Gear shops that make small helical gears need a helical gear shaper cutter for their gear shaping machines. They cut external gears and internal gears, some of them cluster gears or blind rings with a shoulder just beyond the teeth. The machine's clamp washer and nut must not strike that shoulder before the cut is complete. Both flanks of each gear must come out equally clean. The shops sharpen the cutter themselves, and it must keep cutting the right profile afterwards. A setter hangs it on the spindle with one hand, clamps it and checks with a dial gauge that it runs true.

The cutter works under flooding oil and is stored between jobs. We expect to sell 200 a year. The maker is a cutting-tool works with machining, grinding, heat treatment and surface treatment, and it can buy in tool steels, carbide, forgings, castings, coatings and standard hardware.

| Item | Target or limit |
|---|---|
| Gears | ASA B6.1 stub involute, normal module 1.5, 20° pressure angle, 20° helix |
| Range | Right-hand external, 20 to 150 teeth; left-hand internal, 120 to 200 |
| Machine's helical guide | Left-hand, 992 mm lead |
| Spindle pilot | Takes a standard 44.443 mm bore, +0.005/−0 |
| Face key on spindle shoulder | 9.53 mm wide, 2.38 mm high, at most 70 mm end to end |
| Clamp washer and nut | Up to 80 mm diameter, 7 mm high together; about 20 kN |
| Cutter diameter, height | At most 135 mm, 45 mm |
| Mass | At most 1.8 kg |
| Cutting load | 1,500 N along the helix |
| Duty | 25 mm stroke, 400 strokes a minute |
| Sharpening life | At least 4 mm along the axis |
| Profile error through that life | At most 0.01 mm |
| Runout when mounted | At most 0.01 mm |

**Design reasoning**

**What the machine and the gears settle**

1. *Hand and tooth count.* A right-hand external gear needs a left-hand cutter, and so does a left-hand internal gear. The guide twists the cutter once in 992 mm, so the teeth must have that lead. The count is 992 × sin 20° / (π × 1.5) = 72 teeth. The pitch diameter is then 72 × 1.5 / cos 20° = 114.9 mm.

2. *Loads.* I let one tooth take the full 1,500 N, although two or three will normally share it. The part of it across the axis is 1,500 × sin 20° = 513 N. At 60 mm radius that gives 31 N m of torque. The peak cutting speed is π × 25 × 400 / 1,000 = 31 m/min.

**Keeping the nut out of the gear's way**

3. *A bowl.* A flat disc would carry the 7 mm clamp stack in front of its edges, where it could strike a shoulder or the floor of a blind ring. A toothed ring screwed to a separate hub could hide the nut, but its joint would add a second location error between pilot and teeth. I choose one solid piece with a recessed front.

4. *Recess depth.* The retaining face is 24.5 mm above the mounting face, and the middles of the tip edges are at 38 mm. The recess is therefore 13.5 mm deep. After 5 mm of sharpening, 8.5 mm remains for the 7 mm stack. The lowest corner of a cutting edge lies about 1 mm below the middle of its tip, so the real margin there is about 0.5 mm.

5. *Seat and wall.* The retaining face is 80.5 mm across for the 80 mm washer. A groove 1.5 mm deep surrounds it, so that the grinding wheel can run off the face. A narrow ground land follows, on a 12° cone, and then the bowl wall flares at 23°.

6. *Back.* A 45° cone ends the teeth and runs down to a neck about 91 mm across. Carrying the heel diameter straight down to the mounting face would add about 66 cm³, or 0.54 kg. That would bring the cutter to 2.1 kg, over the limit, and would block the tools that leave the tooth spaces. The cone leaves about 9 mm of steel beside the groove. The bowl wall is thinner at the new rim, about 6 mm behind the tooth roots. With a 6.5 mm lever, and only 20 mm of rim helping, its bending stress there is 1,500 × 6.5 / (20 × 6² / 6) = 81 N/mm².

**Teeth that stay right as they are ground away**

7. *Depth.* Addendum and dedendum are both 1.1 modules, so each tooth is 3.3 mm deep. Of the 1.65 mm addendum, 0.15 mm is tip chamfer and cuts no involute. The remaining 1.5 mm matches the stub gear's least dedendum. A full-depth tooth would cut deeper than these gears ask.

8. *Relief.* Every cross-section is the same gear with a different profile shift. It is +0.6 modules at the new face, +0.25 after 5 mm and −0.45 at the heel. A 6° tip cone produces this and gives tan⁻¹(tan 6° × tan 20°) = 2.2° of side relief. A 10° cone would relieve the flanks more, but would change the shift by 0.59 modules in 5 mm instead of 0.35.

9. *Cutting faces.* One conical face across all teeth is quicker to sharpen. On a 20° helix, however, it leaves one flank edge acute and the other obtuse. I give each tooth its own flat step, square to the helix and raked 5° toward the axis. The risers lie in the tooth spaces.

10. *Flank correction.* Rake and relief together would distort the profile that is cut. Each flank therefore has its own base circle, of 53.42 or 53.63 mm radius.

11. *Length.* The teeth are 15 mm long at the tip. After 5 mm of sharpening, 10 mm still backs the edge. The root is at least 3 mm wide, so one fully loaded tooth sees 1,500 × 3.3 / (3 × 10² / 6) = 99 N/mm² in bending.

**Holding, driving and reading it**

12. *Bore.* It is drawn at 44.4455 mm, the middle of the tolerance. A 10° lead-in at the retaining face and a chamfer at the back protect its ends.

13. *Drive.* With 20 kN of clamping and friction of 0.1, the mounting face holds about 46 N m even if it bears only at the edge of the bore, 23 mm from the axis. The cut needs 31 N m. The face key backs this up. Its slot is 9.63 mm wide and 2.88 mm deep, which clears the key's sides by 0.05 mm each and keeps its top edges off the 0.5 mm corner radius.

14. *Indicating band.* A ground cylinder 95 mm across, on an 8 mm high hub, gives the dial gauge a surface without teeth. The slot is 84 mm long and stops 5.5 mm inside the band, so the gauge reads an unbroken circle. The band also lies inside the line of the tooth roots, clear of the tools that cut them.

**Steel**

15. High-speed steel M2, hardened to 63 to 66 HRC, suits 31 m/min under oil without a coating. Carbide would allow more speed than this duty uses, and it chips more readily when every stroke is an interrupted cut.

**Making it**

At 200 a year no forging die pays, so the cutter starts as annealed bar.

- Turn the back, hub, neck and bore. Leave 0.15 to 0.2 mm on faces to be ground. The neck has a 1.5 mm radius for a round-nosed tool.
- Grip the band in soft jaws and turn the bowl and tip cone. Turn the relief groove too; its 1 mm corner radii suit this.
- Mill the drive slot, entering from the bore. Its rounded corners reduce the risk of quench cracks.
- Mill the tooth spaces and rough the steps, indexing 72 times. The spaces are open at both ends and have round roots.
- Harden in vacuum, quench in gas and temper three times.
- Blacken before grinding, so that the ground faces end up bright.
- Grind mounting face, bore, band, retaining face and land; hone the bore.
- Grind the tip cone, flanks and tip chamfers on one arbor. Without a gear grinder, a flat wheel takes a series of set positions round each tooth, which is slow. The roots stay as milled.
- Sharpen each step in a tilted fixture, then inspect, demagnetise and oil. The shops need such a fixture too, with 72 index positions, and must oil the bright faces against rust before storage.

No parts are bought in. Key, washer and nut belong to the machine.

**Mounting it**

1. Fit the left-hand guide; clean pilot, shoulder and bore.
2. Fit the key, then slide the cutter on, back first, without striking it.
3. Add the washer and tighten the nut.
4. Read the band with a dial gauge.
5. Set ratio, stroke and depth; cut and measure a trial gear.

**Check against the brief**

| Target | Verdict |
|---|---|
| Stub gears over the stated range | Open: root radius and tip chamfer are unsettled, as listed below; estimated dedendum cut is 1.59 to 1.72 mm, to be tested |
| Guide | Met: 72 teeth give 992 mm, left-hand |
| Pilot | Met as drawn: 44.4455 mm |
| Face key | Met: 0.05 mm clear each side; the straight slot sides extend past a 70 mm key |
| Washer and nut | Met: 80.5 mm seat; about 0.5 mm behind the lowest edge corner after 5 mm of sharpening |
| Clamp force and torque | Met by the sum above; friction to be tested |
| Diameter, height | Met: 120 mm, 38.5 mm |
| Mass | Met: 1.58 kg |
| Cutting load | Met: 99 N/mm² at a worn tooth's root; even tripled for the notch, 297 N/mm² is well under the roughly 700 N/mm² that hardened M2 bears in fatigue |
| Duty | Speed suits M2; edge life to be tested |
| Sharpening life | Met: 5 mm |
| Profile error | To be tested; the flat wheel positions alone leave an estimated 0.005 mm |
| Equally clean flanks | To be tested on trial gears |
| Runout | To be tested; band to be ground within 0.005 mm of the bore. Play on a 44.443 mm pilot can add 0.005 mm, which leaves nothing for a smaller pilot or the spindle; their real errors must be known before release |

These weak spots remain:

- The cutter does not make full-depth gears.
- The root radius reaches slightly into the lowest working flank, so large gears may have their tip corners broken by up to an estimated 0.1 mm. This is open: the radius must shrink, unless the buyer agrees to such corners.
- With a new cutter, a 90-tooth mate in a 120-tooth ring may touch the cut fillet by an estimated 0.002 mm. Before release the cutter's tip chamfer must shrink, or the buyer must rule out this pair; the trial gears must then confirm it.
- A clamp stack taller than 7 mm suits only work without a shoulder.
- The stepped rim stands about 1.5 mm in front of the lowest edge corner, so work with a shoulder needs a runout groove wider than that. The buyer has yet to state the narrowest groove; a narrower one would need cutting faces tilted less across the tooth, at some cost to equal flanks, because the edges themselves take up most of this height.
- Grinding the flanks with a flat wheel costs much machine time.

design.py (build123d, millimetres) builds the pieces and their assembly, and ends with product, the parts list, where each made piece names the folder of its shop programs. Its other words: order: each copy with the way it comes from, and how far; part_of: the larger machine; yearly: how many are made in a year; spec: the ratings, loads, sizes and flows of such a product.

FILE: design.py
"""Bowl-type helical gear shaper cutter, lying on its mounting face."""

from math import acos, atan, cos, degrees, pi, radians, sin, tan

from build123d import *


# Body
BORE_SIZE, BORE_TOLERANCE = 44.443, 0.005  # standard shaper cutter bore, toleranced upward
BORE_D = BORE_SIZE + BORE_TOLERANCE / 2
BORE_CHAMFER = 1
LEAD_IN, LEAD_IN_ANGLE = 1.5, 10
BAND_D, BAND_H, BAND_CHAMFER = 95, 8, 0.5  # indicating band
NECK_R = 1.5
BACK_ANGLE = 45  # cone that ends the teeth
WEB = 24.5  # mounting face to retaining face
SEAT_D = 80.5  # retaining face
GROOVE_DEPTH, GROOVE_R = 1.5, 1  # wheel relief round the retaining face
LAND_D, LAND_Z, LAND_H, LAND_ANGLE = 92, 24.8, 2, 12  # ground land at the foot of the bowl; the wheel runs off both its edges
BOWL_ANGLE = 23
KEY_W, KEY_H = 9.53, 2.38  # 3/8 x 3/32 in face key of the US cutter standard
SLOT_L, SLOT_R = 84, 0.5  # the drive slot ends inside the band
SLOT_W, SLOT_DEPTH = KEY_W + 0.1, KEY_H + SLOT_R  # the key clears floor and corners

# Teeth for 20 degree stub gears (ASA B6.1: addendum 0.8, dedendum 1 module at least), external from 20 teeth, internal from 120
TEETH = 72
MODULE = 1.5  # normal
PRESSURE_ANGLE = 20  # standard
HELIX = -20  # left hand
ADDENDUM, DEDENDUM = 1.1, 1.1
NEW_SHIFT = 0.6  # profile shift at the new cutting face, in modules
ROOT_R = 0.65  # ends just above the lowest point that touches the work
TIP_CHAMFER_H, TIP_CHAMFER_W = 0.15, 0.2  # down the flank and across the tip, on both corners
FACE_Z = 38  # middle of the tip edges
TOOTH_LENGTH = 15
TIP_RELIEF = 6  # gives 2.2 of side relief

# Sharpening steps
RAKE = 5  # standard
RISER_OFFSET = 2.7  # middle of a tip edge to the foot of its riser
STEP_R = 0.5  # at the foot of the riser
REGRIND = 5  # in the cutter's life; the machine's clamp nut, 7 high at most, stays behind the face
STEP_L, STEP_W, STEP_H = 12, 6, 4  # room that is cleared over each tooth

PITCH_ANGLE = 360 / TEETH
PITCH_R = TEETH * MODULE / cos(radians(HELIX)) / 2
BASE_R = PITCH_R * cos(atan(tan(radians(PRESSURE_ANGLE)) / cos(radians(HELIX))))
LEAD = 2 * pi * PITCH_R / tan(radians(HELIX))  # of the machine's helical guide
DEPTH = (ADDENDUM + DEDENDUM) * MODULE
HEEL_Z = FACE_Z - TOOTH_LENGTH
BLANK_H = FACE_Z + 1
FLOOR_Z = WEB - GROOVE_DEPTH
LAND_TOP = LAND_Z + LAND_H
LEAD_IN_R = BORE_D / 2 + LEAD_IN * tan(radians(LEAD_IN_ANGLE))


def shift(z):
    """Profile shift at height z. It falls toward the back, which relieves tips and flanks."""
    return NEW_SHIFT - (FACE_Z - z) * tan(radians(TIP_RELIEF)) / MODULE


def tip_r(z):
    return PITCH_R + (shift(z) + ADDENDUM) * MODULE


def root_r(z):
    return PITCH_R + (shift(z) - DEDENDUM) * MODULE


def land_r(z):
    return LAND_D / 2 + (z - LAND_Z) * tan(radians(LAND_ANGLE))


def bowl_r(z):
    return land_r(LAND_TOP) + (z - LAND_TOP) * tan(radians(BOWL_ANGLE))


def back_r(z):
    return tip_r(HEEL_Z) - (HEEL_Z - z) * tan(radians(BACK_ANGLE))


def twist(z):
    return 360 * (z - FACE_Z + TOOTH_LENGTH / 2) / LEAD


def flank_base_r(side):
    """Each flank has its own base circle, corrected so that its raked edge cuts the true involute."""
    r, helix = root_r(FACE_Z) + MODULE, radians(HELIX)
    slope = tan(acos(BASE_R / r))
    edge_rise = (tan(radians(RAKE)) - side * tan(helix) * slope) * cos(helix) ** 2
    side_relief = tan(radians(TIP_RELIEF)) * tan(radians(PRESSURE_ANGLE)) / cos(helix)
    return r * cos(atan(slope + edge_rise * side_relief))


def involute(r, side):
    angle = acos(flank_base_r(side) / r)
    return tan(angle) - angle


def flank_point(height, z, side):
    """A point above the root on one flank (side 1 or -1) of the tooth space before the first tooth."""
    r = root_r(z) + height
    half_tooth = (pi / 2 + 2 * shift(z) * tan(radians(PRESSURE_ANGLE))) / TEETH + involute(PITCH_R, side) - involute(r, side)
    middle = twist(z) - PITCH_ANGLE / 2
    return Vector(r, 0, z).rotate(Axis.Z, middle + side * (PITCH_ANGLE / 2 - degrees(half_tooth)))


def flank_normal(height, z, side):
    at = flank_point(height, z, side)
    return (flank_point(height + 0.001, z, side) - at).cross(flank_point(height, z + 0.001, side) - at).normalized() * side


def tip_chamfer(z, side):
    """From the flank up across the tip corner, and as far again into the open."""
    foot = flank_point(DEPTH - TIP_CHAMFER_H, z, side)
    rise = Vector(TIP_CHAMFER_H, side * TIP_CHAMFER_W).rotate(Axis.Z, degrees(atan(foot.Y / foot.X)))
    return foot, foot + 2 * rise


def rake_plane():
    """The first tooth's cutting face, square to the helix and raked toward the axis; x runs outward along its riser."""
    outward = Vector(cos(radians(RAKE)), 0, sin(radians(RAKE)))
    across = Vector(0, cos(radians(HELIX)), -sin(radians(HELIX)))
    face = Plane((tip_r(FACE_Z), 0, FACE_Z), x_dir=outward, z_dir=outward.cross(across))
    return Plane(Rot(Z=twist(FACE_Z)) * face.location * Location((0, -RISER_OFFSET, 0), -PITCH_ANGLE / 2))


def tooth_space():
    """One tapered helical space, which runs out at both ends."""
    with BuildPart() as space:
        for i in range(-1, 6):
            z = HEEL_Z + TOOTH_LENGTH * i / 4
            heights = 0, DEPTH / 2, DEPTH - TIP_CHAMFER_H
            left, right = ([flank_point(height, z, side) - (0, 0, z) for height in heights] for side in (1, -1))
            mouth = [tip_chamfer(z, side)[1] - (0, 0, z) for side in (1, -1)]
            with BuildSketch(Plane.XY.offset(z)) as section:
                with BuildLine():
                    ThreePointArc(*left)
                    ThreePointArc(*right)
                    Line(left[0], right[0])
                    Polyline(left[-1], *mouth, right[-1])
                make_face()
                fillet(section.vertices().sort_by(Axis.X)[:2], ROOT_R)
        loft()
    return space.part


def sharpening_step():
    """The notch across the rim that leaves one cutting face and its riser."""
    face = rake_plane()
    with BuildPart() as step:
        with BuildSketch(Plane(face.origin, x_dir=face.y_dir, z_dir=face.x_dir)):
            RectangleRounded(STEP_W, STEP_H, STEP_R, align=Align.MIN)
        extrude(amount=STEP_L, both=True)
    return step.part


def make_cutter():
    bore_r, band_r, seat_r = BORE_D / 2, BAND_D / 2, SEAT_D / 2
    neck, groove_out, groove_in = (back_r(BAND_H), BAND_H), (LAND_D / 2, FLOOR_Z), (seat_r, FLOOR_Z)
    space, step = tooth_space(), sharpening_step()
    with BuildPart() as cutter:
        # Turned body: hub, back cone, tip cone, bowl, land, groove, retaining face, bore
        with BuildSketch(Plane.XZ) as section:
            Polygon(
                (bore_r, BORE_CHAMFER), (bore_r + BORE_CHAMFER, 0),
                (band_r - BAND_CHAMFER, 0), (band_r, BAND_CHAMFER), (band_r, BAND_H), neck,
                (tip_r(HEEL_Z), HEEL_Z), (tip_r(BLANK_H), BLANK_H),
                (bowl_r(BLANK_H), BLANK_H), (land_r(LAND_TOP), LAND_TOP), (LAND_D / 2, LAND_Z), groove_out, groove_in,
                (seat_r, WEB), (LEAD_IN_R, WEB), (bore_r, WEB - LEAD_IN),
                align=None,
            )
            for corner, radius in ((neck, NECK_R), (groove_out, GROOVE_R), (groove_in, GROOVE_R)):
                fillet(section.vertices().sort_by_distance(corner)[0], radius)
        revolve(axis=Axis.Z)
        # Drive slot in the mounting face
        with BuildPart(mode=Mode.SUBTRACT) as slot:
            with BuildSketch():
                SlotOverall(SLOT_L, SLOT_W)
            extrude(amount=SLOT_DEPTH)
            fillet(slot.edges().group_by(Axis.Z)[-1], SLOT_R)
        # Teeth and their cutting faces
        with PolarLocations(0, TEETH):
            add(space, mode=Mode.SUBTRACT)
            add(step, mode=Mode.SUBTRACT)
    return cutter.part


if __name__ == "__main__":
    assembly = Compound(children=[
        Location() * make_cutter(),  # Cutter-1
    ])

product = {
    "name": "Bowl-type helical gear shaper cutter",
    "yearly": 200,
    "part_of": "gear shaping machine",
    # Bowl and neck stay black; bore, land and every other ground face are bright
    "pieces": {"Cutter": {"folder": "cutter", "material": "high-speed steel M2", "finish": "steel", "inside": "blackened steel"}},
    "order": [{"put": ["Cutter-1"]}],
    "spec": {
        "size": [120, 120, 38.5],
        "grams": 1580,
        "mates": [["Cutter-1", f"shaper cutter bore {BORE_SIZE}"], ["Cutter-1", f"face keyway {KEY_W} x {KEY_H}"]],
        # The cut, along the helix; two or three teeth share it, here one takes it all
        "loads": [{"on": "Cutter-1", "newtons": 1500, "way": list(-rake_plane().z_dir),
                   "at": list(rake_plane().from_local_coords((-1, RISER_OFFSET, 0)))}],
    },
}
